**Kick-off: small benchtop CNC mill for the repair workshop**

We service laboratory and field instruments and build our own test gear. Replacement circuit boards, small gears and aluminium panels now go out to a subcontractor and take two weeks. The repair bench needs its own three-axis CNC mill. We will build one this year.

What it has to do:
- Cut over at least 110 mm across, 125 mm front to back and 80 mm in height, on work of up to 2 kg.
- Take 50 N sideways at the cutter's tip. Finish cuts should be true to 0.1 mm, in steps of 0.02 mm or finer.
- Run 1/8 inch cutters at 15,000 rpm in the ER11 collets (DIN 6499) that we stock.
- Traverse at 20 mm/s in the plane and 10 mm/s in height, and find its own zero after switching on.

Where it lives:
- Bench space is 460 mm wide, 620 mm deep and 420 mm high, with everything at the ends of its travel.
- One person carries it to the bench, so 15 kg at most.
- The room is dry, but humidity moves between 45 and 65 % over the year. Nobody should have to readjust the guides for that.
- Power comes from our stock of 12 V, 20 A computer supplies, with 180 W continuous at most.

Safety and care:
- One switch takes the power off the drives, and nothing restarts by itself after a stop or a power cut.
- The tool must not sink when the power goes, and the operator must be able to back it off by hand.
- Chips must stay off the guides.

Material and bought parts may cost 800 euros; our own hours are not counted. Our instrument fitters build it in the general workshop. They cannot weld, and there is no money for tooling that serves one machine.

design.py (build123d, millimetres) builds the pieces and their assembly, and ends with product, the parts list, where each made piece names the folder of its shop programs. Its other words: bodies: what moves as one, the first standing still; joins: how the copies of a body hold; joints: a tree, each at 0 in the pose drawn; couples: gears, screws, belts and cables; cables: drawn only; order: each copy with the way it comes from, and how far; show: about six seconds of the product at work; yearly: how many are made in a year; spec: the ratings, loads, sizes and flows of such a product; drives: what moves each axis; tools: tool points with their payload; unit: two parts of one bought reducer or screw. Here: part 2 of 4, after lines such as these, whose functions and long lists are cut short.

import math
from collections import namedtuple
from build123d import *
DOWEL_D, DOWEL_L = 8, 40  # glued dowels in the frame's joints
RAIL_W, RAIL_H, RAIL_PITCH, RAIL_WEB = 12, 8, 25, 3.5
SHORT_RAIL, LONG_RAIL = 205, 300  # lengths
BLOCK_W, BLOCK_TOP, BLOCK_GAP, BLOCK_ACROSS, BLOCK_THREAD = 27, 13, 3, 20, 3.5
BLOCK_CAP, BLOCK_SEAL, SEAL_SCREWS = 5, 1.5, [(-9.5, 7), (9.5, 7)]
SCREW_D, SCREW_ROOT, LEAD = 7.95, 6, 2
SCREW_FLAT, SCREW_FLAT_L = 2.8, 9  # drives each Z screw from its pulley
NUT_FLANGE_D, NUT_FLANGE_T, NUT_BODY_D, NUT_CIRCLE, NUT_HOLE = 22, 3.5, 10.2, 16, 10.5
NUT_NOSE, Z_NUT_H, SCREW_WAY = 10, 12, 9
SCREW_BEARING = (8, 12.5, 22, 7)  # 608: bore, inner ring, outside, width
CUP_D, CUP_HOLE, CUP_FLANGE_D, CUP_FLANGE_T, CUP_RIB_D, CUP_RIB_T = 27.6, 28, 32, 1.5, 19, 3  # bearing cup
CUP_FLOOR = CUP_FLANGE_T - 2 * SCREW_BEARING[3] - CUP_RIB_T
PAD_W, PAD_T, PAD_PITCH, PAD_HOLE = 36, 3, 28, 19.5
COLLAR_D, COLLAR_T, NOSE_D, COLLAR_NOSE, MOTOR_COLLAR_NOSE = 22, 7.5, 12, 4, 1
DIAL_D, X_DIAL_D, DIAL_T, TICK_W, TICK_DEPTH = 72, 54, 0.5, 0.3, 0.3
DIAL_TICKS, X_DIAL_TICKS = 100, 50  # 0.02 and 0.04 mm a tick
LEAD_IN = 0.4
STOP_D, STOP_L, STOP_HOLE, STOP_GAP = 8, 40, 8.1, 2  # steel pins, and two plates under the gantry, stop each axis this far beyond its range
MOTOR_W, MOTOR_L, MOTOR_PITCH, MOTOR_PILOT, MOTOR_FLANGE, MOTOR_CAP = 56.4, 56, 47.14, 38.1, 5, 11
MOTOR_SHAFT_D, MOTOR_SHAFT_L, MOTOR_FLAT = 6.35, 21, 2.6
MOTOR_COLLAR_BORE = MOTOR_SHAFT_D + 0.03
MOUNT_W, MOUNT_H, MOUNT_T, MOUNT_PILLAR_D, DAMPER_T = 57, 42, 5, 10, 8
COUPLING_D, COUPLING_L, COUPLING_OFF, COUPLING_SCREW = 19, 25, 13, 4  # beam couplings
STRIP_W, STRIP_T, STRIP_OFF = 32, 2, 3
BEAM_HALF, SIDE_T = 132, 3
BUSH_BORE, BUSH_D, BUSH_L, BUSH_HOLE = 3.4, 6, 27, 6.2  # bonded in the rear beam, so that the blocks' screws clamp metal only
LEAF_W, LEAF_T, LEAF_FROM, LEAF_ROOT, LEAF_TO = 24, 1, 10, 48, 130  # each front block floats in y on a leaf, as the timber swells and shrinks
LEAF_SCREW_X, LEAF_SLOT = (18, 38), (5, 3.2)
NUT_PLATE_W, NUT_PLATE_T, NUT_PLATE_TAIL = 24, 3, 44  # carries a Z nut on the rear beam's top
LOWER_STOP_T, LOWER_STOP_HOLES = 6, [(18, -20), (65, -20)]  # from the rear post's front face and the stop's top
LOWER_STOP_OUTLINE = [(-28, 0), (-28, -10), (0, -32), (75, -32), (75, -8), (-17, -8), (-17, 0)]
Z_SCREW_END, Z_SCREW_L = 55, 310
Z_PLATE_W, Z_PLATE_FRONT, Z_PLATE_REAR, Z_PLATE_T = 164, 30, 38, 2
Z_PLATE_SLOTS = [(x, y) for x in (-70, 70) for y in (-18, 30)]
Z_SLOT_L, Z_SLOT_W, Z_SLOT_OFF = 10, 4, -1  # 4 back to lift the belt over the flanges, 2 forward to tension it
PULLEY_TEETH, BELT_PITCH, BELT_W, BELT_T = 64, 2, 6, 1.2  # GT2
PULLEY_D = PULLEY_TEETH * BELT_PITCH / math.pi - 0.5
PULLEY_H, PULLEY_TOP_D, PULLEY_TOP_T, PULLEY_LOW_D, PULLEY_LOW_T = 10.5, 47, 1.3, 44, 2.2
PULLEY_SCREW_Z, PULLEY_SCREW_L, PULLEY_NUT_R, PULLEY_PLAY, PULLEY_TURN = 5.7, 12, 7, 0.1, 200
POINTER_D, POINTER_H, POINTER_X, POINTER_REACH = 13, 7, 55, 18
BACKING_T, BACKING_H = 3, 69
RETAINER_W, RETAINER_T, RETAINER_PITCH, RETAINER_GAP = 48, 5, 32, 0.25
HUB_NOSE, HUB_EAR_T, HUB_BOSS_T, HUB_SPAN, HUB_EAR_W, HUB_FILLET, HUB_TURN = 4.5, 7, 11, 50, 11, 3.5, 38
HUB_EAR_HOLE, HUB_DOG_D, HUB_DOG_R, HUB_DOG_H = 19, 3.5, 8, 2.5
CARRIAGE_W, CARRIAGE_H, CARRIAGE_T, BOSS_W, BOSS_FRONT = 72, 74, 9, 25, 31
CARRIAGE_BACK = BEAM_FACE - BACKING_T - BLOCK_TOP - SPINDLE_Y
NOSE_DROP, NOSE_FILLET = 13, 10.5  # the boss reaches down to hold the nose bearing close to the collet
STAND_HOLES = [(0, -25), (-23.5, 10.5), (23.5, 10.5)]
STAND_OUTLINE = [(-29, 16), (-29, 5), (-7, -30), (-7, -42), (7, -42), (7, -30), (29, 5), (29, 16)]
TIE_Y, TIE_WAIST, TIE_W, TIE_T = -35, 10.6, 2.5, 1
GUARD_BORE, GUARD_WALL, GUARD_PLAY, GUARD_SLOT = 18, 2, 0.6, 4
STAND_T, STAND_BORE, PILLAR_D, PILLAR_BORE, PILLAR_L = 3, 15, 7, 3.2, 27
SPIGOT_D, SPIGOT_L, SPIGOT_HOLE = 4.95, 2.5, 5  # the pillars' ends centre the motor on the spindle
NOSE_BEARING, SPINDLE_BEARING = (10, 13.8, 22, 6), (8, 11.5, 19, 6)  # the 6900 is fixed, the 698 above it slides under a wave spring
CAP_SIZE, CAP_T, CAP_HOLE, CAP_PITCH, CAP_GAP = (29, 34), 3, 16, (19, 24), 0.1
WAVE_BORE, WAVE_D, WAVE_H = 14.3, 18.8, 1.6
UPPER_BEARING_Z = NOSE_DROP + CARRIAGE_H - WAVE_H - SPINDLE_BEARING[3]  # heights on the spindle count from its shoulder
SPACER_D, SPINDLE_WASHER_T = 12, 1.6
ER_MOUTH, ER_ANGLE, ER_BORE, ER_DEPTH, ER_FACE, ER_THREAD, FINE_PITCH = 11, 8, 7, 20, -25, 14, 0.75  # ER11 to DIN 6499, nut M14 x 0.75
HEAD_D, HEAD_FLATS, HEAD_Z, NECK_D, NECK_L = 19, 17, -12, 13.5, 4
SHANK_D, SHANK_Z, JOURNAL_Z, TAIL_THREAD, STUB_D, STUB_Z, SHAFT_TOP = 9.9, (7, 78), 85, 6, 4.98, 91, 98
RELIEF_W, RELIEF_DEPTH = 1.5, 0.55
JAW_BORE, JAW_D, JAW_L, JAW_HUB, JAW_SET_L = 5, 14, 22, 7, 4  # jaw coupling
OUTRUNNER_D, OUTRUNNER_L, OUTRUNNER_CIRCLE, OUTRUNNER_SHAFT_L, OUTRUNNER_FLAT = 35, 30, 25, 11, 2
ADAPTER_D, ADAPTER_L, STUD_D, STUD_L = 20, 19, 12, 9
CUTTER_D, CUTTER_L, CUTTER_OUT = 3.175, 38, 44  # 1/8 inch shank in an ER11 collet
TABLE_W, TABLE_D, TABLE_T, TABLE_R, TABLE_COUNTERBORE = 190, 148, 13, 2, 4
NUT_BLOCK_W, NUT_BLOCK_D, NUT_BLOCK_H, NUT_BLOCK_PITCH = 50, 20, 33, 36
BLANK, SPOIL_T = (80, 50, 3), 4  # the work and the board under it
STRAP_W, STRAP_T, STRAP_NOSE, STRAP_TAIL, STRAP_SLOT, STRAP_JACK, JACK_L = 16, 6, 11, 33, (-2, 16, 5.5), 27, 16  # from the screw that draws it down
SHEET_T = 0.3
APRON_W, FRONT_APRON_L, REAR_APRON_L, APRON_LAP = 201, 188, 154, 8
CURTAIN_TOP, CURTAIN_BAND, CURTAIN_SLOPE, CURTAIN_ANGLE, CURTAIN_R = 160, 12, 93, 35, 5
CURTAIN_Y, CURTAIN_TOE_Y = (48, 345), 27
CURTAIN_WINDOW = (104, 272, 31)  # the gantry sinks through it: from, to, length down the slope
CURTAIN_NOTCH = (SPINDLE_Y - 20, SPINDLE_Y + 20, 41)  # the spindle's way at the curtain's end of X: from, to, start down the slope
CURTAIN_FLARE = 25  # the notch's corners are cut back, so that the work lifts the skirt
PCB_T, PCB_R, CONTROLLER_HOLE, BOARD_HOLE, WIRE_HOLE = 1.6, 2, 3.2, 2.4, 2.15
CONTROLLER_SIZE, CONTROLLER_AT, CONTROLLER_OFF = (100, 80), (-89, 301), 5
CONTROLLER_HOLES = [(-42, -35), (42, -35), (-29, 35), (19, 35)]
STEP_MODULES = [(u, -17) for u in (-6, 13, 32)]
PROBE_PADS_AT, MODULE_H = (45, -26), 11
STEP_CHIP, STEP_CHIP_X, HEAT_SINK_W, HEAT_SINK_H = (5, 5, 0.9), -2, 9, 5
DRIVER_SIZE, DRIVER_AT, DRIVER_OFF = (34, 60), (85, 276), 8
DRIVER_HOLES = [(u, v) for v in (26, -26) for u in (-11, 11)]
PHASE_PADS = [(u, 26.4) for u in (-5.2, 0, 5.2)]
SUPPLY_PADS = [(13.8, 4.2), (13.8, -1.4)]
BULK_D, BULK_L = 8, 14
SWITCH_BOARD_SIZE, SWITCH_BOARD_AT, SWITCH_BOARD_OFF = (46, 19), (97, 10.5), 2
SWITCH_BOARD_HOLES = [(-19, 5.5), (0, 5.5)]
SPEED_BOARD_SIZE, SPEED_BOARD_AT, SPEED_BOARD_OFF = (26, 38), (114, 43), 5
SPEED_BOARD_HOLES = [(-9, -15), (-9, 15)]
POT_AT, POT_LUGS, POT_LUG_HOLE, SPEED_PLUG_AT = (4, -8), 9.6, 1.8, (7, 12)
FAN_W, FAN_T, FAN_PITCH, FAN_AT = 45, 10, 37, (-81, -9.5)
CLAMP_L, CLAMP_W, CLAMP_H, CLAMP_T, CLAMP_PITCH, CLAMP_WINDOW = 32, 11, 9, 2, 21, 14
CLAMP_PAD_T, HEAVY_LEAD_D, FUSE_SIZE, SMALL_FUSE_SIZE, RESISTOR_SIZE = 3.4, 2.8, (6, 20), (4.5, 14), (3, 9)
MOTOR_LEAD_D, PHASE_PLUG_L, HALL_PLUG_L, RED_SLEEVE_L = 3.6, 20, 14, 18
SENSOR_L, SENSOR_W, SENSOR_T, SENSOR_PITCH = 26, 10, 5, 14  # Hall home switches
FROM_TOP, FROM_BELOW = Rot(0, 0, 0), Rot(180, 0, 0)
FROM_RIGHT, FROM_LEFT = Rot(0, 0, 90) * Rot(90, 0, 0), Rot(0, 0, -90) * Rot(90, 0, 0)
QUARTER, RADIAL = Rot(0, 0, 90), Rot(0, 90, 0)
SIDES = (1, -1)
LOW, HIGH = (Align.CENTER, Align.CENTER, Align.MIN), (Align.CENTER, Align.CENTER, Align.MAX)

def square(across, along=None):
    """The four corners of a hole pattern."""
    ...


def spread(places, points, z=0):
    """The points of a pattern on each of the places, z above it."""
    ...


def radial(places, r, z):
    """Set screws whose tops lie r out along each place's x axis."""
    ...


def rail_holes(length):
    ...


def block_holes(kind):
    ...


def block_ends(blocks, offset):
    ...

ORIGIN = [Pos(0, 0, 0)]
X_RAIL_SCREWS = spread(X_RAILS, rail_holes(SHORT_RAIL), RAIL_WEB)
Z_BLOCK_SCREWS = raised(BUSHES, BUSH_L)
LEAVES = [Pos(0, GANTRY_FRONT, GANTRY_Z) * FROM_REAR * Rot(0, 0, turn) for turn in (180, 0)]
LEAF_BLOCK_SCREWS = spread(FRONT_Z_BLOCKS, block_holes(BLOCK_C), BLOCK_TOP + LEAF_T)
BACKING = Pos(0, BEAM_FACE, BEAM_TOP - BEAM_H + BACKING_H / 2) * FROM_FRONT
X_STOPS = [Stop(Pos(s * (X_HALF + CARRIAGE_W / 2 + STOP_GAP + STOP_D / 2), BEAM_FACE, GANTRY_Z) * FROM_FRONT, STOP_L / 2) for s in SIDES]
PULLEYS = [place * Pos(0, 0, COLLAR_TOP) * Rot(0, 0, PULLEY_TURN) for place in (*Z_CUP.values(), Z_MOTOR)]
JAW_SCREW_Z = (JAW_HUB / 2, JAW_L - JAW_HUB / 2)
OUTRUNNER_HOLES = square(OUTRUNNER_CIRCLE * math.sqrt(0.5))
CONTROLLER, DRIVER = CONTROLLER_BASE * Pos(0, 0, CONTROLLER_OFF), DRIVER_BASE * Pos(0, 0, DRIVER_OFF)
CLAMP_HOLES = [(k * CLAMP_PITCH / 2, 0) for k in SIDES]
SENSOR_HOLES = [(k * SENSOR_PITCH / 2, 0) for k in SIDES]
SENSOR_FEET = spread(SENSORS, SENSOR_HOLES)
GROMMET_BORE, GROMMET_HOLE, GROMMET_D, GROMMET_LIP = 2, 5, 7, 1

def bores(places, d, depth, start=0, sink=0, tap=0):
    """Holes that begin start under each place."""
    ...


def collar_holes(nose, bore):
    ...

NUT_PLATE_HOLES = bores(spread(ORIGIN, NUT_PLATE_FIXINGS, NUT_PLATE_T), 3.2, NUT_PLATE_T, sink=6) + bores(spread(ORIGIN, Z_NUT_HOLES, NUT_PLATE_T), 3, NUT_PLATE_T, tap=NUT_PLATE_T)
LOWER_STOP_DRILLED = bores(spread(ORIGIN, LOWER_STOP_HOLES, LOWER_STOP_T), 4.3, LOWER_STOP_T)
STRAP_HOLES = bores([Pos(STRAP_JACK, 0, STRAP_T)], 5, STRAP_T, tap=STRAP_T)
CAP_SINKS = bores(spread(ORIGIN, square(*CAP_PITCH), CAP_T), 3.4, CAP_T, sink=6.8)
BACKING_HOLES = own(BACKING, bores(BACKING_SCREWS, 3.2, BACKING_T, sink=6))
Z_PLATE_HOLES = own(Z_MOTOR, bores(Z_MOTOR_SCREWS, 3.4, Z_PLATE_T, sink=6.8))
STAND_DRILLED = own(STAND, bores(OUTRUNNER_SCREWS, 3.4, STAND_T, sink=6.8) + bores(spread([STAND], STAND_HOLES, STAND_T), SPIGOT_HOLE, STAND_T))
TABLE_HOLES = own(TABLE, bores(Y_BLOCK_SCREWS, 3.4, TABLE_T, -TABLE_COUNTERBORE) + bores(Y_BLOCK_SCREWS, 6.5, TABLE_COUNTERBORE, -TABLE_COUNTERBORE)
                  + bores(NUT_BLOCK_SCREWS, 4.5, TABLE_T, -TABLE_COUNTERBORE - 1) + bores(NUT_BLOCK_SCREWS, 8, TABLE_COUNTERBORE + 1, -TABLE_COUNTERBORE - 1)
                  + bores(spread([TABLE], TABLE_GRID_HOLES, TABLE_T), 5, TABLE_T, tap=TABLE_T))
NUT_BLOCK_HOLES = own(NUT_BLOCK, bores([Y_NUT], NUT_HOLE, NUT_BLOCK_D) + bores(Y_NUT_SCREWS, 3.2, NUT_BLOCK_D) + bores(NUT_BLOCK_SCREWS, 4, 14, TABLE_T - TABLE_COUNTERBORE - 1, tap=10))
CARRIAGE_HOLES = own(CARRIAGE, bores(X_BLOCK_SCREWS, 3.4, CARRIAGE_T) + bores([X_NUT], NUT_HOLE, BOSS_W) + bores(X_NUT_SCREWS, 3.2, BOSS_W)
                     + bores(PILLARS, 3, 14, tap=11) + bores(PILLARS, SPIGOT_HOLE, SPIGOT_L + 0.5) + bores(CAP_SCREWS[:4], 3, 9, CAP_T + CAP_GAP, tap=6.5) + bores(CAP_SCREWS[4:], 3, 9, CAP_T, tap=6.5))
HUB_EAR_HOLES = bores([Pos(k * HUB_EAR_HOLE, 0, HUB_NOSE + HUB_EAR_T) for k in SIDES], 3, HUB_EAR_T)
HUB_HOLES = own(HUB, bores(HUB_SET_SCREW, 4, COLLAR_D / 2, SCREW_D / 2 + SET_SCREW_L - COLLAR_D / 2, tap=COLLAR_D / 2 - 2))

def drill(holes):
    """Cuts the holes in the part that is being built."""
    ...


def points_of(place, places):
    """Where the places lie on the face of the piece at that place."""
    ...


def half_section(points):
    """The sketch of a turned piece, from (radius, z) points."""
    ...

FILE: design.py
def make_rail_strip():
    with BuildPart() as part:
        with BuildSketch():
            with Locations((0, STRIP_OFF)):
                RectangleRounded(SHORT_RAIL, STRIP_W, 1)
            with Locations(*rail_holes(SHORT_RAIL)):
                Circle(3.4 / 2, mode=Mode.SUBTRACT)
        extrude(amount=STRIP_T)
    return part.part


def make_rail_backing():
    """Lies under the X rails and the X home switch; the Z blocks' screws come out through it."""
    with BuildPart() as part:
        with BuildSketch():
            RectangleRounded(2 * BEAM_HALF - 1, BACKING_H, 1)
            with Locations(*points_of(BACKING, X_RAIL_SCREWS + SENSOR_FEET[4:])):
                Circle(3.4 / 2, mode=Mode.SUBTRACT)
            with Locations(*[(x, y) for x, y in points_of(BACKING, Z_BLOCK_SCREWS) if y < BACKING_H / 2]):
                Circle(BUSH_D / 2, mode=Mode.SUBTRACT)
            with Locations(*points_of(BACKING, [stop.place for stop in X_STOPS])):
                Circle((STOP_D + 0.4) / 2, mode=Mode.SUBTRACT)
        extrude(amount=BACKING_T)
        drill(BACKING_HOLES)
    return part.part


def make_guide_leaf():  # stiff along the beam and soft across it; its slots set the block to its rail
    with BuildPart() as part:
        with BuildSketch():
            with Locations(((LEAF_FROM + LEAF_TO) / 2, 0)):
                RectangleRounded(LEAF_TO - LEAF_FROM, LEAF_W, 2)
            with Locations(*points_of(LEAVES[0], LEAF_BLOCK_SCREWS[:4])):
                Circle(3.4 / 2, mode=Mode.SUBTRACT)
            with Locations(*[(x, 0) for x in LEAF_SCREW_X]):
                SlotOverall(*LEAF_SLOT, mode=Mode.SUBTRACT)
        extrude(amount=LEAF_T)
    return part.part


def make_z_nut_plate():
    with BuildPart() as part:
        with BuildSketch() as sketch:
            Circle(NUT_PLATE_W / 2)
            Rectangle(NUT_PLATE_TAIL, NUT_PLATE_W, align=(Align.MIN, Align.CENTER))
            fillet(sketch.vertices().group_by(Axis.X)[-1], 2)
            Circle(SCREW_WAY / 2, mode=Mode.SUBTRACT)
        extrude(amount=NUT_PLATE_T)
        drill(NUT_PLATE_HOLES)
    return part.part


def make_lower_stop():  # its nose takes the rear beam, ahead of the Z blocks
    with BuildPart() as part:
        with BuildSketch() as sketch:
            Polygon(*LOWER_STOP_OUTLINE, align=None)
            fillet(sketch.vertices(), 1)
        extrude(amount=LOWER_STOP_T)
        drill(LOWER_STOP_DRILLED)
    return part.part


def make_bearing_cap():  # one clamps the nose bearing's outer ring, the other seats the wave spring
    with BuildPart() as part:
        with BuildSketch():
            RectangleRounded(*CAP_SIZE, 4)
            Circle(CAP_HOLE / 2, mode=Mode.SUBTRACT)
        extrude(amount=CAP_T)
        drill(CAP_SINKS)
    return part.part


def make_strap_clamp():  # its nose bears on the work, its tail on a jack screw
    start, end, width = STRAP_SLOT
    with BuildPart() as part:
        with BuildSketch():
            with Locations(((STRAP_TAIL - STRAP_NOSE) / 2, 0)):
                RectangleRounded(STRAP_NOSE + STRAP_TAIL, STRAP_W, 3)
            with Locations(((start + end) / 2, 0)):
                SlotCenterToCenter(end - start, width, mode=Mode.SUBTRACT)
        extrude(amount=STRAP_T)
        drill(STRAP_HOLES)
    return part.part


def make_spoilboard():  # takes the cutter's tip under a through cut
    with BuildPart() as part:
        Box(*BLANK[:2], SPOIL_T, align=LOW)
    return part.part


def make_z_motor_plate():
    """Slides in its slots to tension the belt. NEMA 23 face."""
    with BuildPart() as part:
        with BuildSketch():
            with Locations((0, (Z_PLATE_REAR - Z_PLATE_FRONT) / 2)):
                RectangleRounded(Z_PLATE_W, Z_PLATE_FRONT + Z_PLATE_REAR, 1)
            Circle((MOTOR_PILOT + 0.3) / 2, mode=Mode.SUBTRACT)
            with Locations(*[(x, y + Z_SLOT_OFF) for x, y in Z_PLATE_SLOTS]):
                SlotOverall(Z_SLOT_L, Z_SLOT_W, rotation=90, mode=Mode.SUBTRACT)
        extrude(amount=Z_PLATE_T)
        drill(Z_PLATE_HOLES)
    return part.part


def make_spindle_motor_plate():  # the motor's leads are tied to the waist of its tongue
    with BuildPart() as part:
        with BuildSketch() as sketch:
            Polygon(*STAND_OUTLINE, align=None)
            with Locations(*[(k * (TIE_WAIST / 2 + 2), TIE_Y) for k in SIDES]):
                Rectangle(4, TIE_W + 2, mode=Mode.SUBTRACT)
            fillet(sketch.vertices().filter_by(lambda v: abs(v.Y - TIE_Y) < TIE_W), 0.6)
            fillet(sketch.vertices().filter_by(lambda v: abs(v.Y - TIE_Y) > 4), 3)
            Circle(STAND_BORE / 2, mode=Mode.SUBTRACT)
        extrude(amount=STAND_T)
        drill(STAND_DRILLED)
    return part.part


def dial_ticks(d, count):
    """Each tick's angle, and the radii at which it starts and ends; every fifth is long."""
    return [(k * 360 / count, d / 2 - (7 if k % 5 == 0 else 4), d / 2 - 1) for k in range(count)]


def dial(d, count):
    with BuildPart() as part:
        with BuildSketch():
            Circle(d / 2)
            Circle((NOSE_D + 0.2) / 2, mode=Mode.SUBTRACT)
        extrude(amount=DIAL_T)
        with BuildSketch(Plane.XY.offset(DIAL_T)):
            ticks = dial_ticks(d, count)
            for inner, outer in sorted({tick[1:] for tick in ticks}):
                with Locations(*[Rot(0, 0, tick[0]) * Pos((inner + outer) / 2, 0) for tick in ticks if tick[1] == inner]):
                    Rectangle(outer - inner, TICK_W)
        extrude(amount=-TICK_DEPTH, mode=Mode.SUBTRACT)
    return part.part


def make_z_dial():
    return dial(DIAL_D, DIAL_TICKS)


def make_x_dial():
    return dial(X_DIAL_D, X_DIAL_TICKS)


def sheet(width, length):
    with BuildPart() as part:
        Box(width, length, SHEET_T, align=LOW)
    return part.part


def make_front_apron():
    return sheet(APRON_W, FRONT_APRON_L)


def make_rear_apron():
    return sheet(APRON_W, REAR_APRON_L)


def curtain_hem():
    """The skirt's lower edge from front to rear: y, and the length down the slope."""
    start, end, top = CURTAIN_NOTCH
    side = [(CURTAIN_FLARE, CURTAIN_SLOPE), (0, CURTAIN_SLOPE - CURTAIN_FLARE), (0, top)]
    return [(CURTAIN_TOE_Y, CURTAIN_SLOPE), *[(start - out, down) for out, down in side], *[(end + out, down) for out, down in reversed(side)], (CURTAIN_Y[1], CURTAIN_SLOPE)]


def make_chip_curtain():
    """A band taped to the left posts, and a skirt that slopes in over the table."""
    tilt = math.radians(CURTAIN_ANGLE)
    slope = Plane(origin=(CURTAIN_R + SHEET_T - CURTAIN_R * math.cos(tilt), 0, -CURTAIN_BAND - CURTAIN_R * math.sin(tilt)), x_dir=(0, 1, 0), z_dir=(math.cos(tilt), 0, math.sin(tilt)))
    start, end, window = CURTAIN_WINDOW
    with BuildPart() as part:
        for y0, y1 in ((CURTAIN_Y[0], start), (end, CURTAIN_Y[1])):
            with Locations((0, y0, -CURTAIN_BAND)):
                Box(SHEET_T, y1 - y0, CURTAIN_BAND, align=Align.MIN)
            with BuildSketch(Plane.XY.offset(-CURTAIN_BAND)):
                with Locations((0, y0)):
                    Rectangle(SHEET_T, y1 - y0, align=Align.MIN)
            revolve(axis=Axis((CURTAIN_R + SHEET_T, 0, -CURTAIN_BAND), (0, -1, 0)), revolution_arc=CURTAIN_ANGLE)
        with BuildSketch(slope):
            Polygon((CURTAIN_Y[0], 0), *[(y, -down) for y, down in curtain_hem()], (CURTAIN_Y[1], 0), (end, 0), (end, -window), (start, -window), (start, 0), align=None)
        extrude(amount=-SHEET_T)
    return part.part


def make_right_chip_curtain():  # the same outline, turned over and bent the other way
    return make_chip_curtain().mirror(Plane.YZ)


# ---- Milled
def make_table():
    with BuildPart() as part:
        with BuildSketch():
            RectangleRounded(TABLE_W, TABLE_D, TABLE_R)
        extrude(amount=TABLE_T)
        drill(TABLE_HOLES)
    return part.part


def make_nut_block():
    with BuildPart() as part:
        Box(NUT_BLOCK_W, NUT_BLOCK_D, NUT_BLOCK_H, align=LOW)
        drill(NUT_BLOCK_HOLES)
    return part.part


def carriage_sketch():
    """The carriage's back: the flange, and the nose under it."""
    with BuildSketch(Plane.XZ.offset(-CARRIAGE_BACK)) as sketch:
        Rectangle(CARRIAGE_W, CARRIAGE_H, align=(Align.CENTER, Align.MIN))
        Rectangle(BOSS_W, NOSE_DROP - CAP_GAP, align=(Align.CENTER, Align.MAX))
        fillet(sketch.vertices().filter_by(lambda v: abs(v.X) < BOSS_W and abs(v.Y) < 0.1), NOSE_FILLET)
    return sketch.sketch


def make_carriage():  # a flange for four MGN12C blocks, and a boss for the spindle's bearings and the X nut
    seat, bore, face, shoulder = NOSE_BEARING[2] / 2, SPINDLE_BEARING[2] / 2, CAP_GAP - NOSE_DROP, NOSE_BEARING[3] - NOSE_DROP
    with BuildPart() as part:
        extrude(carriage_sketch(), CARRIAGE_T, dir=(0, -1, 0))
        with Locations((0, CARRIAGE_BACK, face)):
            Box(BOSS_W, CARRIAGE_BACK + BOSS_FRONT, CARRIAGE_H - face, align=(Align.CENTER, Align.MAX, Align.MIN))
        revolve(half_section([(0, face), (seat + LEAD_IN, face), (seat, face + LEAD_IN), (seat, shoulder), (bore, shoulder), (bore, CARRIAGE_H - LEAD_IN), (bore + LEAD_IN, CARRIAGE_H), (0, CARRIAGE_H)]),
                Axis.Z, mode=Mode.SUBTRACT)
        drill(CARRIAGE_HOLES)
    return part.part


def hub_sketch():
    with BuildSketch() as sketch:
        Circle(COLLAR_D / 2)
        SlotOverall(HUB_SPAN, HUB_EAR_W)
        fillet(sketch.vertices().filter_by(lambda v: abs(v.X) < COLLAR_D / 2 and abs(v.Y) > 1), HUB_FILLET)
    return sketch.sketch


def make_hand_hub():
    """Two ears to turn the X screw by hand; its nose bears on the inner ring."""
    with BuildPart() as part:
        Cylinder(NOSE_D / 2, HUB_NOSE, align=LOW)
        extrude(hub_sketch().moved(Pos(0, 0, HUB_NOSE)), HUB_EAR_T)
        with Locations((0, 0, HUB_NOSE)):
            Cylinder(COLLAR_D / 2, HUB_BOSS_T, align=LOW)
        with Locations(*[(k * HUB_DOG_R, 0, HUB_NOSE + HUB_BOSS_T) for k in SIDES]):
            Cylinder(HUB_DOG_D / 2, HUB_DOG_H, align=LOW)
        drill(bores([FROM_BELOW], SCREW_BEARING[0], HUB_NOSE + HUB_BOSS_T, sink=SCREW_BEARING[0] + 2 * LEAD_IN))
        drill(HUB_EAR_HOLES + HUB_HOLES)
    return part.part


# ---- Turned
def ring(bore, d, length):
    with BuildPart() as part:
        revolve(half_section([(bore / 2, 0), (d / 2, 0), (d / 2, length), (bore / 2, length)]), Axis.Z)
    return part.part


def make_bearing_cup():  # the collars draw a 608 against each side of its rib
    seat, rib = SCREW_BEARING[2] / 2, CUP_FLOOR + SCREW_BEARING[3]
    with BuildPart() as part:
        revolve(half_section([(seat + LEAD_IN, CUP_FLOOR), (CUP_D / 2 - LEAD_IN, CUP_FLOOR), (CUP_D / 2, CUP_FLOOR + LEAD_IN), (CUP_D / 2, 0), (CUP_FLANGE_D / 2, 0), (CUP_FLANGE_D / 2, CUP_FLANGE_T),
                              (seat + LEAD_IN, CUP_FLANGE_T), (seat, CUP_FLANGE_T - LEAD_IN), (seat, rib + CUP_RIB_T), (CUP_RIB_D / 2, rib + CUP_RIB_T), (CUP_RIB_D / 2, rib), (seat, rib), (seat, CUP_FLOOR + LEAD_IN)]), Axis.Z)
    return part.part


def taper_d(depth):
    """The ER11 taper's diameter, that far in from its mouth."""
    return ER_MOUTH - 2 * depth * math.tan(math.radians(ER_ANGLE))


def spindle_profile():
    """The shaft's (diameter, z) points: the collet's seat from its floor outward, and the outside from the nose to the head and from the head to the top."""
    taper_l = (ER_MOUTH - ER_BORE) / 2 / math.tan(math.radians(ER_ANGLE))
    seat = [(ER_BORE, ER_FACE + ER_DEPTH), (ER_BORE, ER_FACE + taper_l), (ER_MOUTH, ER_FACE)]
    nose = [(ER_THREAD - 2 * RELIEF_DEPTH, ER_FACE), (ER_THREAD, ER_FACE + RELIEF_DEPTH), (ER_THREAD, HEAD_Z), (HEAD_D, HEAD_Z)]
    shank = [(HEAD_D, -NECK_L), (NECK_D, -NECK_L), (NECK_D, 0), (NOSE_BEARING[0], 0), (NOSE_BEARING[0], SHANK_Z[0]), (SHANK_D, SHANK_Z[0] + LEAD_IN), (SHANK_D, SHANK_Z[1] - LEAD_IN),
             (SHANK_D - 2 * LEAD_IN, SHANK_Z[1]), (SPINDLE_BEARING[0], SHANK_Z[1]), (SPINDLE_BEARING[0], JOURNAL_Z - LEAD_IN), (SPINDLE_BEARING[0] - 2 * LEAD_IN, JOURNAL_Z),
             (TAIL_THREAD, JOURNAL_Z), (TAIL_THREAD, STUB_Z - 0.5), (STUB_D, STUB_Z), (STUB_D, SHAFT_TOP - LEAD_IN), (STUB_D - 2 * LEAD_IN, SHAFT_TOP)]
    return seat, nose, shank


def make_spindle_shaft():  # its nut draws both inner rings and the spacer against the shoulder
    seat, nose, shank = spindle_profile()
    with BuildPart() as part:
        revolve(half_section([(0, seat[0][1]), *[(d / 2, z) for d, z in seat + nose + shank], (0, SHAFT_TOP)]), Axis.Z)
        for thread, z in ((ER_THREAD, HEAD_Z - RELIEF_W), (TAIL_THREAD, JOURNAL_Z)):
            with Locations((0, 0, z)):
                add(ring(thread - 2 * RELIEF_DEPTH, thread + 1, RELIEF_W), mode=Mode.SUBTRACT)
        with Locations(*[(k * (HEAD_FLATS / 2 + 1), 0, HEAD_Z) for k in SIDES]):
            Box(2, HEAD_D, -HEAD_Z - NECK_L, align=LOW, mode=Mode.SUBTRACT)
        with Locations((OUTRUNNER_FLAT + 1, 0, STUB_Z)):
            Box(2, TAIL_THREAD, SHAFT_TOP - STUB_Z, align=LOW, mode=Mode.SUBTRACT)
    return part.part


def make_spindle_spacer():  # between the inner rings
    return ring(NOSE_BEARING[0], SPACER_D, UPPER_BEARING_Z - NOSE_BEARING[3])


def make_beam_bush():
    return ring(BUSH_BORE, BUSH_D, BUSH_L)


def make_motor_pillar():
    with BuildPart() as part:
        add(ring(PILLAR_BORE, PILLAR_D, PILLAR_L))
        with Locations((0, 0, -SPIGOT_L)):
            add(ring(PILLAR_BORE, SPIGOT_D, PILLAR_L + 2 * SPIGOT_L))
        rims = part.edges().filter_by(GeomType.CIRCLE).filter_by(lambda edge: edge.radius > PILLAR_BORE / 2 + LEAD_IN).sort_by(Axis.Z)
        chamfer([rims[0], rims[-1]], LEAD_IN)
    return part.part


def collar(nose, bore):
    top = nose + COLLAR_T
    with BuildPart() as part:
        revolve(half_section([(bore / 2 + LEAD_IN, 0), (NOSE_D / 2, 0), (NOSE_D / 2, nose), (COLLAR_D / 2 - LEAD_IN, nose), (COLLAR_D / 2, nose + LEAD_IN), (COLLAR_D / 2, top), (bore / 2, top), (bore / 2, LEAD_IN)]), Axis.Z)
        drill(collar_holes(nose, bore))
    return part.part


def make_screw_collar():
    return collar(COLLAR_NOSE, SCREW_BEARING[0])


def make_motor_collar():
    return collar(MOTOR_COLLAR_NOSE, MOTOR_COLLAR_BORE)


# ---- Printed
def pulley(shaft, flat):
    """GT2, 64 teeth. Its D bore drives on the shaft's flat; the set screw runs in a nut, in a slot that the collar closes from below."""
    teeth_top = PULLEY_H - PULLEY_TOP_T
    with BuildPart() as part:
        revolve(half_section([(0, 0), (PULLEY_LOW_D / 2, 0), (PULLEY_LOW_D / 2, 0.4), (PULLEY_D / 2, PULLEY_LOW_T), (PULLEY_D / 2, teeth_top), (PULLEY_TOP_D / 2, teeth_top), (PULLEY_TOP_D / 2, PULLEY_H), (0, PULLEY_H)]), Axis.Z)
        with BuildSketch():
            Circle(shaft / 2 + PULLEY_PLAY)
            with Locations((flat + PULLEY_PLAY, 0)):
                Rectangle(shaft, shaft, align=(Align.MIN, Align.CENTER), mode=Mode.SUBTRACT)
        extrude(amount=PULLEY_H, mode=Mode.SUBTRACT)
        with BuildSketch(Plane.XY.offset(PULLEY_LOW_T)):
            with PolarLocations(PULLEY_D / 2 - 0.15, PULLEY_TEETH, 180 / PULLEY_TEETH):
                Circle(0.6)
        extrude(amount=teeth_top - PULLEY_LOW_T, mode=Mode.SUBTRACT)
        with Locations((PULLEY_NUT_R + 1.1, 0)):
            Box(2.6, 5.7, PULLEY_SCREW_Z + 3.3, align=LOW, mode=Mode.SUBTRACT)
        drill(bores(radial(ORIGIN, PULLEY_LOW_D / 2, PULLEY_SCREW_Z), 3.3, PULLEY_LOW_D / 2))
    return part.part


def make_screw_pulley():
    return pulley(SCREW_D, SCREW_FLAT)


def make_motor_pulley():
    return pulley(MOTOR_SHAFT_D, MOTOR_FLAT)


def make_bearing_pad():
    """Lies flat on the timber and on the cup's sunk flange."""
    with BuildPart() as part:
        with BuildSketch():
            RectangleRounded(PAD_W, PAD_W, 2)
            Circle(PAD_HOLE / 2, mode=Mode.SUBTRACT)
        extrude(amount=PAD_T)
        drill(bores(spread(ORIGIN, square(PAD_PITCH), PAD_T), 3.3, PAD_T, sink=6))
    return part.part


def make_x_retainer():
    """Clamps the X screw's bearing cup by its flange; its rim stays just clear of the side plate."""
    with BuildPart() as part:
        with BuildSketch(Plane.XY.offset(RETAINER_GAP)):
            RectangleRounded(RETAINER_W, RETAINER_W, 5)
            Circle(PAD_HOLE / 2, mode=Mode.SUBTRACT)
        extrude(amount=RETAINER_T - RETAINER_GAP)
        Cylinder(CUP_FLANGE_D / 2 + 0.2, CUP_FLANGE_T, align=LOW, mode=Mode.SUBTRACT)
        drill(bores(spread(ORIGIN, square(RETAINER_PITCH), RETAINER_T), 3.4, RETAINER_T, sink=6.8))
    return part.part


def motor_face_sketch():
    """NEMA 23 face."""
    with BuildSketch() as sketch:
        RectangleRounded(MOUNT_W, MOUNT_W, 2)
        Circle((MOTOR_PILOT + 0.3) / 2, mode=Mode.SUBTRACT)
        with Locations(*square(MOTOR_PITCH)):
            Circle(4.5 / 2, mode=Mode.SUBTRACT)
    return sketch.sketch


def make_motor_mount():
    with BuildPart() as part:
        extrude(motor_face_sketch().moved(Pos(0, 0, MOUNT_H)), -MOUNT_T)
        with BuildSketch():
            with Locations(*square(MOTOR_PITCH)):
                Circle(MOUNT_PILLAR_D / 2 - 0.2)
                Circle(4.5 / 2, mode=Mode.SUBTRACT)
        extrude(amount=MOUNT_H - MOUNT_T)
    return part.part


def make_motor_spacer():
    with BuildPart() as part:
        extrude(motor_face_sketch(), DAMPER_T)
    return part.part


def make_coupling_guard():  # slips over the spindle motor's pillars; a key reaches the set screws through its slot
    eye = PILLAR_D + GUARD_PLAY
    with BuildPart() as part:
        with BuildSketch():
            Circle(GUARD_BORE / 2 + GUARD_WALL)
            for x, y in STAND_HOLES:
                Rectangle(math.hypot(x, y), GUARD_WALL, math.degrees(math.atan2(y, x)), align=(Align.MIN, Align.CENTER))
            with Locations(*STAND_HOLES):
                Circle(eye / 2 + 1.4)
                Circle(eye / 2, mode=Mode.SUBTRACT)
            Circle(GUARD_BORE / 2, mode=Mode.SUBTRACT)
        extrude(amount=PILLAR_L - CAP_T - GUARD_PLAY)
        with BuildSketch(Plane.YZ):
            with Locations((0, STUB_Z + JAW_L / 2 - NOSE_DROP - CARRIAGE_H - CAP_T)):
                SlotCenterToCenter(JAW_L - JAW_HUB, GUARD_SLOT, rotation=90)
        extrude(amount=GUARD_BORE / 2 + GUARD_WALL, mode=Mode.SUBTRACT)
    return part.part


def make_dial_pointer():
    """A dome with a nose toward the motor's dial."""
    with BuildPart() as part:
        with BuildSketch(Plane.XZ):
            Ellipse(POINTER_D / 2, POINTER_H)
            Rectangle(POINTER_D, POINTER_H, align=Align.MIN, mode=Mode.INTERSECT)
        revolve(axis=Axis.Z)
        with BuildSketch():
            Polygon((0, 4), (-POINTER_REACH, 0.6), (-POINTER_REACH, -0.6), (0, -4), align=None)
        extrude(amount=2)
    return part.part


def make_cable_clamp():
    with BuildPart() as part:
        with BuildSketch():
            RectangleRounded(CLAMP_L, CLAMP_W, 2)
            with Locations(*CLAMP_HOLES):
                Circle(3.3 / 2, mode=Mode.SUBTRACT)
        extrude(amount=CLAMP_H)
        Box(CLAMP_WINDOW, CLAMP_W, CLAMP_H - CLAMP_T, align=LOW, mode=Mode.SUBTRACT)
    return part.part


def make_driver_spacer():
    with BuildPart() as part:
        revolve(half_section([(1.3, 0), (5, 0), (5, DRIVER_OFF / 2), (2.6, DRIVER_OFF), (1.3, DRIVER_OFF)]), Axis.Z)
        fillet(part.edges().filter_by(GeomType.CIRCLE).group_by(Axis.Z)[1], 3)
    return part.part


def make_board_spacer():
    return ring(3.2, 6, CONTROLLER_OFF)


def make_low_spacer():
    return ring(2.6, 5, SWITCH_BOARD_OFF)

# ---- Circuit boards, bare
def circuit_board(size, *patterns):
    with BuildPart() as part:
        with BuildSketch():
            RectangleRounded(*size, PCB_R)
            for holes, d in patterns:
                with Locations(*holes):
                    Circle(d / 2, mode=Mode.SUBTRACT)
        extrude(amount=PCB_T)
    return part.part


def make_controller_board():
    return circuit_board(CONTROLLER_SIZE, (CONTROLLER_HOLES, CONTROLLER_HOLE))


def make_spindle_driver_board():
    return circuit_board(DRIVER_SIZE, (DRIVER_HOLES, BOARD_HOLE), (PHASE_PADS + SUPPLY_PADS, WIRE_HOLE))


def make_switch_board():
    return circuit_board(SWITCH_BOARD_SIZE, (SWITCH_BOARD_HOLES, BOARD_HOLE))


def make_speed_board():
    return circuit_board(SPEED_BOARD_SIZE, (SPEED_BOARD_HOLES, BOARD_HOLE), ([(POT_AT[0] + k * POT_LUGS / 2, POT_AT[1]) for k in SIDES], POT_LUG_HOLE))


# ---- Bought: fasteners
def turned(points):
    with BuildPart() as part:
        revolve(half_section(points), Axis.Z)
    return part.part


def screw(outline, top, key=0, cross=0, depth=0):
    """A screw from its half section, with a hexagon socket or a cross recess."""
    with BuildPart() as part:
        revolve(half_section(outline), Axis.Z)
        with BuildSketch(Plane.XY.offset(top)):
            if key:
                RegularPolygon(key / 2, 6, major_radius=False)
            else:
                Rectangle(cross, cross / 4)
                Rectangle(cross / 4, cross)
        extrude(amount=-depth, mode=Mode.SUBTRACT)
    return part.part


def cap_screw(d, length):  # ISO 4762
    head, key = {3: (5.5, 2.5), 4: (7, 3), 5: (8.5, 4)}[d]
    return screw([(0, -length), (0.4 * d, -length), (d / 2, 0.12 * d - length), (d / 2, 0), (head / 2, 0), (head / 2, 0.9 * d), (0.45 * head, d), (0, d)], d, key=key, depth=0.55 * d)


def countersunk_screw(length):  # ISO 10642 M3
    return screw([(0, -length), (1.2, -length), (1.5, 0.3 - length), (1.5, -1.86), (3.36, 0), (0, 0)], 0, key=2, depth=1.3)


def machine_screw(length):  # ISO 7045 M3
    return screw([(0, -length), (1.15, -length), (1.5, 0.35 - length), (1.5, 0), (2.8, 0), (2.8, 1.1), (1.6, 2.4), (0, 2.4)], 2.4, cross=3, depth=1.4)


def set_screw(d, length):  # ISO 4026
    return screw([(0, -length), (0.39 * d, -length), (d / 2, 0.12 * d - length), (d / 2, 0), (0, 0)], 0, key=d / 2, depth=2.3)


def wood_screw(d, length):  # countersunk
    return screw([(0, -length), (0.04 * d, -length), (d / 2, 1.2 * d - length), (d / 2, -d / 2), (d, 0), (0, 0)], 0, cross=d, depth=0.4 * d)


def pan_screw(d, length):
    head, top = 0.95 * d, 0.83 * d
    return screw([(0, -length), (0.1 * d, -length), (d / 2, 0.8 * d - length), (d / 2, 0), (head, 0), (head, 0.58 * top), (0.85 * head, 0.85 * top), (0.62 * head, top), (0, top)], top, cross=d, depth=0.5 * top)


def hexagon_nut(d):  # ISO 4032; the M6 is a thin one, ISO 4035
    across, height = {3: (5.5, 2.4), 4: (7, 3.2), 6: (10, 3)}[d]
    with BuildPart() as part:
        with BuildSketch():
            RegularPolygon(across / 2, 6, major_radius=False)
            Circle(d / 2, mode=Mode.SUBTRACT)
        extrude(amount=height)
    return part.part


def lock_nut(d):  # ISO 10511
    across, height = {3: (5.5, 4), 4: (7, 5)}[d]
    with BuildPart() as part:
        add(hexagon_nut(d))
        add(ring(d, across - 0.4, height))
    return part.part


def make_stop_pin():  # ISO 2338
    r = STOP_D / 2
    return turned([(0, 0), (r - 0.4, 0), (r, 1.6), (r, STOP_L - 1.6), (r - 0.4, STOP_L), (0, STOP_L)])


def make_dowel():
    r, end = DOWEL_D / 2 - 0.04, DOWEL_L / 2
    return turned([(0, -end), (r - 1, -end), (r, 1 - end), (r, end - 1), (r - 1, end), (0, end)])


def ball_row(bearing, play):
    bore, inner, outer, width = bearing
    with BuildSketch(Plane.XZ) as sketch:
        with Locations(((inner + width / 2) / 2 - 0.4, width / 2)):
            Circle(width / 4 + play)
    return sketch.sketch


def inner_ring(bearing):
    with BuildPart() as part:
        add(ring(bearing[0], bearing[1], bearing[3]))
        revolve(ball_row(bearing, 0.02), Axis.Z, mode=Mode.SUBTRACT)
    return part.part


def outer_ring(bearing):
    """With its shields, which lie under the faces."""
    inner, outer, width = bearing[1] / 2 + 0.25, bearing[2] / 2, bearing[3]
    face = [(inner, 0.3), (outer - width / 4, 0.3), (outer - width / 4, 0), (outer - 0.3, 0), (outer, 0.3)]
    with BuildPart() as part:
        revolve(half_section(face + [(r, width - z) for r, z in reversed(face)]), Axis.Z)
        revolve(ball_row(bearing, 0), Axis.Z)
    return part.part


# ---- Bought: guides and screws
def profile_rail(length):
    with BuildPart() as part:
        Box(length, RAIL_W, RAIL_H, align=LOW)
        chamfer(part.faces().filter_by(Axis.X).edges(), LEAD_IN)
        with BuildSketch(Plane.YZ):
            with Locations(*[(k * RAIL_W / 2, 5.5) for k in SIDES]):
                RegularPolygon(1.1, 4)
        extrude(amount=length / 2, both=True, mode=Mode.SUBTRACT)
        holes = spread(ORIGIN, rail_holes(length), RAIL_H)
        drill(bores(holes, 3.5, RAIL_H) + bores(holes, 6, RAIL_H - RAIL_WEB))
    return part.part


def block_section(inset, play):
    """The section that straddles the rail, with the ball rows in its grooves."""
    with BuildSketch(Plane.YZ) as sketch:
        with Locations((0, BLOCK_GAP)):
            Rectangle(BLOCK_W - 2 * inset, BLOCK_TOP - BLOCK_GAP - inset, align=(Align.CENTER, Align.MIN))
        Rectangle(RAIL_W + 2 * play, 2 * (RAIL_H + play), mode=Mode.SUBTRACT)
        if not inset:
            with Locations(*[(k * (RAIL_W / 2 + play), 5.5) for k in SIDES]):
                RegularPolygon(1.1, 4)
    return sketch.sketch


def rail_block(kind):
    with BuildPart() as part:
        extrude(block_section(0, 0.03), kind[0] / 2, both=True)
        drill(bores(spread(ORIGIN, block_holes(kind), BLOCK_TOP), 3, BLOCK_THREAD + 0.5))
        with Locations(*spread([end * FROM_RIGHT for end in block_ends(ORIGIN, kind[0] / 2)], SEAL_SCREWS, BLOCK_CAP + BLOCK_SEAL)):
            Cylinder(1, BLOCK_CAP + BLOCK_SEAL, align=HIGH)  # the screws that hold end caps and wipers
            Cone(1.8, 1.3, 1, align=LOW)
    return part.part


def block_end(length, inset):
    with BuildPart() as part:
        extrude(block_section(inset, 0.3), length, dir=(1, 0, 0))
        drill(bores(spread([FROM_RIGHT], SEAL_SCREWS, length), 2, length))
    return part.part


def lead_screw(length):
    crest, root = SCREW_D / 2, SCREW_ROOT / 2
    flanks = [(r, LEAD * k + z) for k in range(int(length // LEAD)) for r, z in ((root, 0), (crest, 0.5), (crest, 1.5))]
    return turned([(0, 0), *flanks, (root, length), (0, length)])


def make_z_lead_screw():
    with BuildPart() as part:
        add(lead_screw(Z_SCREW_L))
        with Locations((SCREW_FLAT + 1, 0, Z_SCREW_L)):
            Box(2, SCREW_D, SCREW_FLAT_L, align=HIGH, mode=Mode.SUBTRACT)
    return part.part


def flange_nut(below, above, hole):
    with BuildPart() as part:
        with Locations((0, 0, -below)):
            Cylinder(NUT_BODY_D / 2, below + above, align=LOW)
        Cylinder(NUT_FLANGE_D / 2, NUT_FLANGE_T, align=LOW)
        Cylinder(SCREW_D / 2 + 0.03, 2 * (below + above), mode=Mode.SUBTRACT)
        with PolarLocations(NUT_CIRCLE / 2, 4):
            Cylinder(hole / 2, NUT_FLANGE_T, align=LOW, mode=Mode.SUBTRACT)
    return part.part


def make_slit_nut():  # three jaws press on the thread and take up the backlash
    with BuildPart() as part:
        add(flange_nut(0, Z_NUT_H, 3.5))
        with Locations(*[Rot(0, 0, 120 * k) * Pos(NUT_BODY_D / 2, 0, NUT_FLANGE_T + 2) for k in range(3)]):
            Box(4, 0.8, Z_NUT_H, align=LOW, mode=Mode.SUBTRACT)
    return part.part


def make_preloaded_nut():  # a coil pushes a second nut away from the first and takes up the backlash
    bore = SCREW_D / 2 + 0.03
    coils = [(r, NUT_NOSE + 2 * k + z) for k in range(6) for r, z in ((5, 0), (6.2, 0.6), (6.2, 1.4))]
    with BuildPart() as part:
        add(flange_nut(2, NUT_NOSE, 3))
        revolve(half_section([(bore, NUT_NOSE), *coils, (5, NUT_NOSE + 12), (7, NUT_NOSE + 12), (7, NUT_NOSE + 17), (bore, NUT_NOSE + 17)]), Axis.Z)
    return part.part


def make_axis_coupling():
    """Beam coupling: 8 at its foot, the motor's shaft at its top."""
    bore = MOTOR_SHAFT_D
    with BuildPart() as part:
        revolve(half_section([(4, 0), (COUPLING_D / 2, 0), (COUPLING_D / 2, COUPLING_L), (bore / 2, COUPLING_L), (bore / 2, COUPLING_L / 2), (4, COUPLING_L / 2)]), Axis.Z)
        with Locations(*[Rot(0, 0, 90 + 180 * k) * Pos(4, 0, 8.5 + 2 * k) for k in range(5)]):
            Box(COUPLING_D, COUPLING_D, 0.5, mode=Mode.SUBTRACT)
        drill(bores([Pos(COUPLING_D / 2, 0, z) * RADIAL for z in (COUPLING_SCREW, COUPLING_L - COUPLING_SCREW)], 4, COUPLING_D / 2))
    return part.part


def make_jaw_coupling():
    with BuildPart() as part:
        add(ring(JAW_BORE, JAW_D, JAW_L))
        with Locations((0, 0, JAW_HUB)):
            with PolarLocations(JAW_D / 2, 4, 45):
                Box(1, 2.5, JAW_L - 2 * JAW_HUB, align=LOW, mode=Mode.SUBTRACT)
        drill(bores([Pos(JAW_D / 2, 0, z) * RADIAL for z in JAW_SCREW_Z], 3, JAW_D / 2))
    return part.part


def make_belt():
    centres = [tuple(place.position)[:2] for place in PULLEYS]
    with BuildPart() as part:
        with BuildSketch() as triangle:
            Polygon(*centres, align=None)
            offset(amount=PULLEY_D / 2 + BELT_T)
            offset(amount=-BELT_T, mode=Mode.SUBTRACT)
        extrude(amount=BELT_W / 2, both=True)
    return part.part


# ---- Bought: motors
def stepper_section(bore):
    """The NEMA 23 body, relieved at its corners for the mounting screws."""
    with BuildSketch() as sketch:
        Rectangle(MOTOR_W, MOTOR_W)
        with Locations(*square(MOTOR_W)):
            RectangleRounded(19, 19, 4.5, mode=Mode.SUBTRACT)
        fillet(sketch.vertices().filter_by(lambda v: max(abs(v.X), abs(v.Y)) > MOTOR_W / 2 - 0.1), 2)
        Circle(bore / 2, mode=Mode.SUBTRACT)
    return sketch.sketch


def make_stepper_front_cap():
    with BuildPart() as part:
        with BuildSketch():
            RectangleRounded(MOTOR_W, MOTOR_W, 4)
            with Locations(*square(MOTOR_PITCH)):
                Circle(2.5, mode=Mode.SUBTRACT)
        extrude(amount=-MOTOR_FLANGE)
        extrude(stepper_section(46), -MOTOR_CAP)
        Cylinder(MOTOR_PILOT / 2, 1.6, align=LOW)
        Cylinder(MOTOR_SHAFT_D / 2 + 0.02, 2 * MOTOR_CAP, mode=Mode.SUBTRACT)
    return part.part


def make_stepper_stator():
    with BuildPart() as part:
        extrude(stepper_section(38.4).moved(Pos(0, 0, -MOTOR_CAP)), 2 * MOTOR_CAP - MOTOR_L)
        with Locations((0, 0, -MOTOR_CAP)):
            with PolarLocations(21, 8, 22.5):
                Box(7, 4, MOTOR_L - 2 * MOTOR_CAP, align=HIGH, mode=Mode.SUBTRACT)
    return part.part


def make_stepper_rear_cap():
    with BuildPart() as part:
        extrude(stepper_section(MOTOR_SHAFT_D + 0.04).moved(Pos(0, 0, -MOTOR_L)), MOTOR_CAP)
        with Locations((0, 0, MOTOR_CAP - MOTOR_L)):
            Cylinder(23, MOTOR_CAP - MOTOR_FLANGE, align=HIGH, mode=Mode.SUBTRACT)
        with Locations((-MOTOR_W / 2, 0, MOTOR_CAP / 2 - MOTOR_L)):
            Box(4, 10, 6)  # the leads' grommet
    return part.part


def make_stepper_rotor():
    r, front, rear = MOTOR_SHAFT_D / 2, -MOTOR_CAP, MOTOR_CAP - MOTOR_L
    with BuildPart() as part:
        revolve(half_section([(0, 1 - MOTOR_L), (r, 1 - MOTOR_L), (r, MOTOR_FLANGE - MOTOR_L + 0.05), (6, MOTOR_FLANGE - MOTOR_L + 0.05), (6, rear), (19, rear), (19, front), (6, front),
                              (6, -MOTOR_FLANGE - 0.05), (r, -MOTOR_FLANGE - 0.05), (r, MOTOR_SHAFT_L - 0.4), (r - 0.4, MOTOR_SHAFT_L), (0, MOTOR_SHAFT_L)]), Axis.Z)
        with Locations((MOTOR_FLAT + 1, 0, MOTOR_SHAFT_L)):
            Box(2, MOTOR_SHAFT_D, 11, align=HIGH, mode=Mode.SUBTRACT)
    return part.part


def make_spindle_stator():
    with BuildPart() as part:
        revolve(half_section([(2.52, 0), (OUTRUNNER_D / 2 - 1, 0), (OUTRUNNER_D / 2, 1), (OUTRUNNER_D / 2, 6), (5, 6), (5, 9), (14.5, 9), (14.5, 24), (5, 24), (5, 26), (2.52, 26)]), Axis.Z)
        drill(bores(spread([FROM_BELOW], OUTRUNNER_HOLES), 3, 6))
    return part.part


def make_spindle_rotor():  # bell and shaft
    r = OUTRUNNER_D / 2
    with BuildPart() as part:
        revolve(half_section([(0, -OUTRUNNER_SHAFT_L), (2.5, -OUTRUNNER_SHAFT_L), (2.5, 26.05), (4, 26.05), (4, 27), (14.8, 27), (14.8, 6.5), (r, 6.5), (r, OUTRUNNER_L - 2), (r - 2, OUTRUNNER_L), (0, OUTRUNNER_L)]), Axis.Z)
        with Locations((0, 0, OUTRUNNER_L)):
            with PolarLocations(12.3, 6):
                Cylinder(2, 3, align=HIGH, mode=Mode.SUBTRACT)
        with Locations((OUTRUNNER_FLAT + 1, 0, -OUTRUNNER_SHAFT_L)):
            Box(2, 5, JAW_HUB + 1, align=LOW, mode=Mode.SUBTRACT)
    return part.part


def make_spindle_adapter():
    crests = [(r, ADAPTER_L + 1.5 * k + z) for k in range(int(STUD_L / 1.5)) for r, z in ((STUD_D / 2 - 0.8, 0), (STUD_D / 2, 0.75))]
    return turned([(0, 0), (ADAPTER_D / 2, 0), (ADAPTER_D / 2, ADAPTER_L - 2), (ADAPTER_D / 2 - 2, ADAPTER_L), *crests, (STUD_D / 2 - 0.8, ADAPTER_L + STUD_L), (0, ADAPTER_L + STUD_L)])


def make_collet():  # slit from each end in turn
    bore = CUTTER_D / 2 - 0.02
    with BuildPart() as part:
        revolve(half_section([(bore, -28), (4, -28), (4, -26), (ER_MOUTH / 2, -26), (ER_MOUTH / 2, ER_FACE), (taper_d(-12 - ER_FACE) / 2, -12), (bore, -12)]), Axis.Z)
        with Locations(*[Rot(0, 0, 60 * k) * Pos(4, 0, -20 + 2.5 * (-1) ** k) for k in range(6)]):
            Box(6, 0.3, 16, mode=Mode.SUBTRACT)
    return part.part


def make_collet_nut():  # M14 x 0.75
    with BuildPart() as part:
        with BuildSketch(Plane.XY.offset(-28)):
            RegularPolygon(17 / 2, 6, major_radius=False)
            Circle(19 / 2, mode=Mode.INTERSECT)
        extrude(amount=6)
        with Locations((0, 0, -22)):
            Cylinder(19 / 2, 6, align=LOW)
        revolve(half_section([(0, -28), (4.1, -28), (4.1, -26), (7, -26), (7, -16), (0, -16)]), Axis.Z, mode=Mode.SUBTRACT)
    return part.part


def make_cutter():  # two flutes, straight
    with BuildPart() as part:
        Cylinder(CUTTER_D / 2, CUTTER_L, align=LOW)
        with PolarLocations(1.4, 2):
            Cylinder(0.9, 12, align=LOW, mode=Mode.SUBTRACT)
    return part.part


def make_wave_spring():
    return ring(WAVE_BORE, WAVE_D, WAVE_H)


def make_work_blank():
    with BuildPart() as part:
        Box(*BLANK, align=LOW)
    return part.part


# ---- Bought: electrics
def make_fan():
    with BuildPart() as part:
        with BuildSketch():
            RectangleRounded(FAN_W, FAN_W, 4)
            Circle(FAN_W / 2 - 1.2, mode=Mode.SUBTRACT)
            with Locations(*square(FAN_PITCH)):
                Circle(3.3 / 2, mode=Mode.SUBTRACT)
        extrude(amount=FAN_T)
        with BuildSketch(Plane.XY.offset(FAN_T / 4)):  # reliefs between the flanges, beside each corner's post
            Rectangle(FAN_W, FAN_W)
            Circle(FAN_W / 2 + 0.5, mode=Mode.SUBTRACT)
            for turn in (45, -45):
                Rectangle(2 * FAN_W, 6, turn, mode=Mode.SUBTRACT)
        extrude(amount=FAN_T / 2, mode=Mode.SUBTRACT)
        Cylinder(11, FAN_T - 0.5, align=LOW)
        with PolarLocations(16, 4, 20):
            Box(12, 2.5, 1.5, align=LOW)
        with Locations(*[Rot(0, 0, k * 360 / 7) * Pos(15, 0, 5.8) * Rot(32, 0, 0) for k in range(7)]):
            Box(10.4, 10, 0.8)
    return part.part


def module(length, width, rows, pins):
    """A plug-in board on two socket strips."""
    with BuildPart() as part:
        with Locations((0, 0, MODULE_H)):
            Box(length, width, PCB_T, align=LOW)
        with Locations(*[(0, k * rows / 2) for k in SIDES]):
            Box(pins * 2.54, 2.5, MODULE_H, align=LOW)
        with Locations((0, 0, MODULE_H + PCB_T)):
            with GridLocations(2.54, rows, pins, 2):
                Box(0.9, 0.9, 1, align=LOW)
    return part.part


def make_nano():
    with BuildPart() as part:
        add(module(43.2, 17.8, 15.24, 15))
        with Locations((0, 0, MODULE_H + PCB_T)):
            Box(7, 7, 1.2, rotation=(0, 0, 45), align=LOW)
            with Locations((-9, 0)):
                Box(3.5, 6, 2, align=LOW)
    return part.part


def make_step_module():
    """A4988, with the chip that carries the heat sink, and the current trimmer."""
    with BuildPart() as part:
        add(module(20.3, 15.2, 12.7, 8))
        with Locations((STEP_CHIP_X, 0, MODULE_H + PCB_T)):
            Box(*STEP_CHIP, align=LOW)
        with Locations((7.5, 0, MODULE_H + PCB_T)):
            Box(3.6, 3.2, 0.8, align=LOW)
            Cylinder(1.4, 1.6, align=LOW)
    return part.part


def make_usb_socket():  # mini-B
    with BuildPart() as part:
        Box(9, 7.7, 4, align=LOW)
        with Locations((1, 0, 0.4)):
            Box(7, 6.9, 3.2, align=LOW, mode=Mode.SUBTRACT)
    return part.part


def make_heat_sink():
    with BuildPart() as part:
        Box(HEAT_SINK_W, HEAT_SINK_W, 1.5, align=LOW)
        with GridLocations((HEAT_SINK_W - 1) / 4, 0, 5, 1):
            Box(1, HEAT_SINK_W, HEAT_SINK_H, align=LOW)
    return part.part


def can(d, length):
    """An electrolytic capacitor."""
    r = d / 2
    return turned([(0, 0), (r, 0), (r, 1), (r - 0.4, 1.5), (r, 2), (r, length - 0.5), (r - 0.5, length), (0, length)])


def make_bulk_capacitor():
    """Lies on its bent leads, and stands out past the board's edge."""
    with BuildPart() as part:
        with Locations(Pos(1.5, 0, BULK_D / 2 + 1) * RADIAL):
            add(can(BULK_D, BULK_L))
        with Locations(*[(0, k * 1.75) for k in SIDES]):
            Box(0.8, 0.8, BULK_D / 2 + 1.4, align=LOW)
            Cone(1.3, 0.6, 0.8, align=LOW)
            with Locations((1, 0, BULK_D / 2 + 1)):
                Box(2, 0.8, 0.8)
    return part.part


def case(length, width, height, corner=0.6):
    with BuildPart() as part:
        with BuildSketch():
            RectangleRounded(length, width, corner)
        extrude(amount=height)
    return part.part


def plugged_socket(pins, pitch=2.5, width=5.8, height=7):
    """A keyed JST socket with its plug in it."""
    length = (pins - 1) * pitch + 2 * pitch
    with BuildPart() as part:
        Box(length, width, height, align=LOW)
        Box(length - 1.6, width - 1.6, height + 2.8, align=LOW)
        with Locations((0, width / 2, height)):
            Box(length - 2 * pitch, 1.6, height / 2, align=HIGH, mode=Mode.SUBTRACT)
        with Locations((0, 0, height + 2.8)):
            with GridLocations(pitch, 0, pins, 1):
                Box(pitch - 1, pitch - 0.6, 1, align=HIGH, mode=Mode.SUBTRACT)
    return part.part


def make_terminal():
    with BuildPart() as part:
        Box(7.6, 10.2, 10, align=LOW)
        for k in SIDES:
            drill(bores([Pos(0, k * 2.5, 10)], 3.6, 1.5) + bores([Pos(3.8, k * 2.5, 4) * RADIAL], 3, 1))
    return part.part


def switch(length, width, height, knobs):
    """A switch's case, with its sliders or button: (x, y, length, width, height) each."""
    with BuildPart() as part:
        Box(length, width, height, align=LOW)
        for x, y, *size in knobs:
            with Locations((x, y, height)):
                Box(*size, align=LOW)
    return part.part


def make_potentiometer():
    with BuildPart() as part:
        Box(10, 10, 7, align=LOW)
        Cylinder(3, 17, align=LOW)
    return part.part


def make_speed_knob():
    return turned([(3, 0), (6, 0), (6, 11), (5.2, 12), (0, 12), (0, 9), (3, 9)])


def make_speed_plug():
    """A right-angle header with its three-way plug."""
    with BuildPart() as part:
        Box(7.8, 2.6, 8, align=LOW)
        with Locations((0, 3, 8)):
            Box(7.8, 14, 5, align=LOW)
    return part.part


def make_home_sensor():
    with BuildPart() as part:
        with BuildSketch():
            RectangleRounded(SENSOR_L, SENSOR_W, 1.5)
            with Locations(*SENSOR_HOLES):
                Circle(3.2 / 2, mode=Mode.SUBTRACT)
        extrude(amount=SENSOR_T)
    return part.part


def make_power_plug():
    """Four-pin disk drive plug, keyed by two bevelled corners."""
    with BuildPart() as part:
        with BuildSketch():
            Rectangle(23, 8.5)
            chamfer(vertices().group_by(Axis.Y)[-1], 2)
        extrude(amount=26)
        with Locations((0, 0, 12)):
            Box(25.5, 4, 1.5)
        with GridLocations(5.08, 0, 4, 1):
            Cylinder(1.9, 10, align=LOW, mode=Mode.SUBTRACT)
    return part.part


def make_black_plug():
    with BuildPart() as part:
        Box(12, 11, 13, align=LOW)
        with GridLocations(4.2, 4.2, 2, 2):
            Box(3.4, 3.4, 8, align=LOW, mode=Mode.SUBTRACT)
    return part.part


def make_twist_tie():
    with BuildPart() as part:
        add(ring(5.4, 7, 2.5))
        with Locations(*[Pos(0, 3.1, 1.25) * Rot(k * 22, 0, 0) * Pos(0, 6, 0) for k in SIDES]):
            Box(0.8, 12, 2.2)
    return part.part


def make_lead_tie():  # round the motor plate's tongue and the leads that lie on it
    with BuildPart() as part:
        with BuildSketch(Plane.XZ):
            with Locations((0, (STAND_T + HEAVY_LEAD_D) / 2)):
                RectangleRounded(TIE_WAIST + 2 * TIE_T, STAND_T + HEAVY_LEAD_D + 2 * TIE_T, TIE_T)
                Rectangle(TIE_WAIST, STAND_T + HEAVY_LEAD_D, mode=Mode.SUBTRACT)
        extrude(amount=TIE_W / 2, both=True)
        with Locations((0, 0, -TIE_T)):
            Box(4.5, 4.5, 3, align=HIGH)
    return part.part


def make_motor_lead_tie():  # round a pillar of the X motor's mount and the leads that lie under it
    pillar = MOUNT_PILLAR_D - 0.4
    with BuildPart() as part:
        with BuildSketch():
            with Locations((0, -MOTOR_LEAD_D / 2)):
                SlotCenterToCenter(MOTOR_LEAD_D, pillar + 2 * TIE_T, rotation=90)
                SlotCenterToCenter(MOTOR_LEAD_D, pillar, rotation=90, mode=Mode.SUBTRACT)
        extrude(amount=TIE_W / 2, both=True)
        with Locations((-pillar / 2 - TIE_T - 1.5, -MOTOR_LEAD_D / 2)):
            Box(3, 4.5, 4.5)
    return part.part


def make_grommet():  # in the left side plate, round the X home switch's lead
    with BuildPart() as part:
        with Locations((0, 0, -SIDE_T - GROMMET_LIP)):
            add(ring(GROMMET_BORE, GROMMET_D, SIDE_T + 2 * GROMMET_LIP))
        with Locations((0, 0, -SIDE_T)):
            add(ring(GROMMET_HOLE, GROMMET_D + 1, SIDE_T), mode=Mode.SUBTRACT)
    return part.part


def make_clamp_pad():  # foam that fills the clamp's window, as the leads press it
    with BuildPart() as part:
        Box(CLAMP_WINDOW - 0.4, CLAMP_W - 1, CLAMP_PAD_T, align=HIGH)
    return part.part


def cartridge(d, length):
    """A fuse or a resistor that lies in a lead."""
    return turned([(0, 0), (d / 3, 0), (d / 2, d / 3), (d / 2, length - d / 3), (d / 3, length), (0, length)])


def on(board, *points):
    """Places on a circuit board's top face."""
    return spread([board], points, PCB_T)


def placed(shape, places):
    return [place * shape for place in places]


STEP_MODULE_PLACES = [place * QUARTER for place in on(CONTROLLER, *STEP_MODULES)]
HEAT_SINKS = spread(STEP_MODULE_PLACES, [(STEP_CHIP_X, 0)], MODULE_H + PCB_T + STEP_CHIP[2])
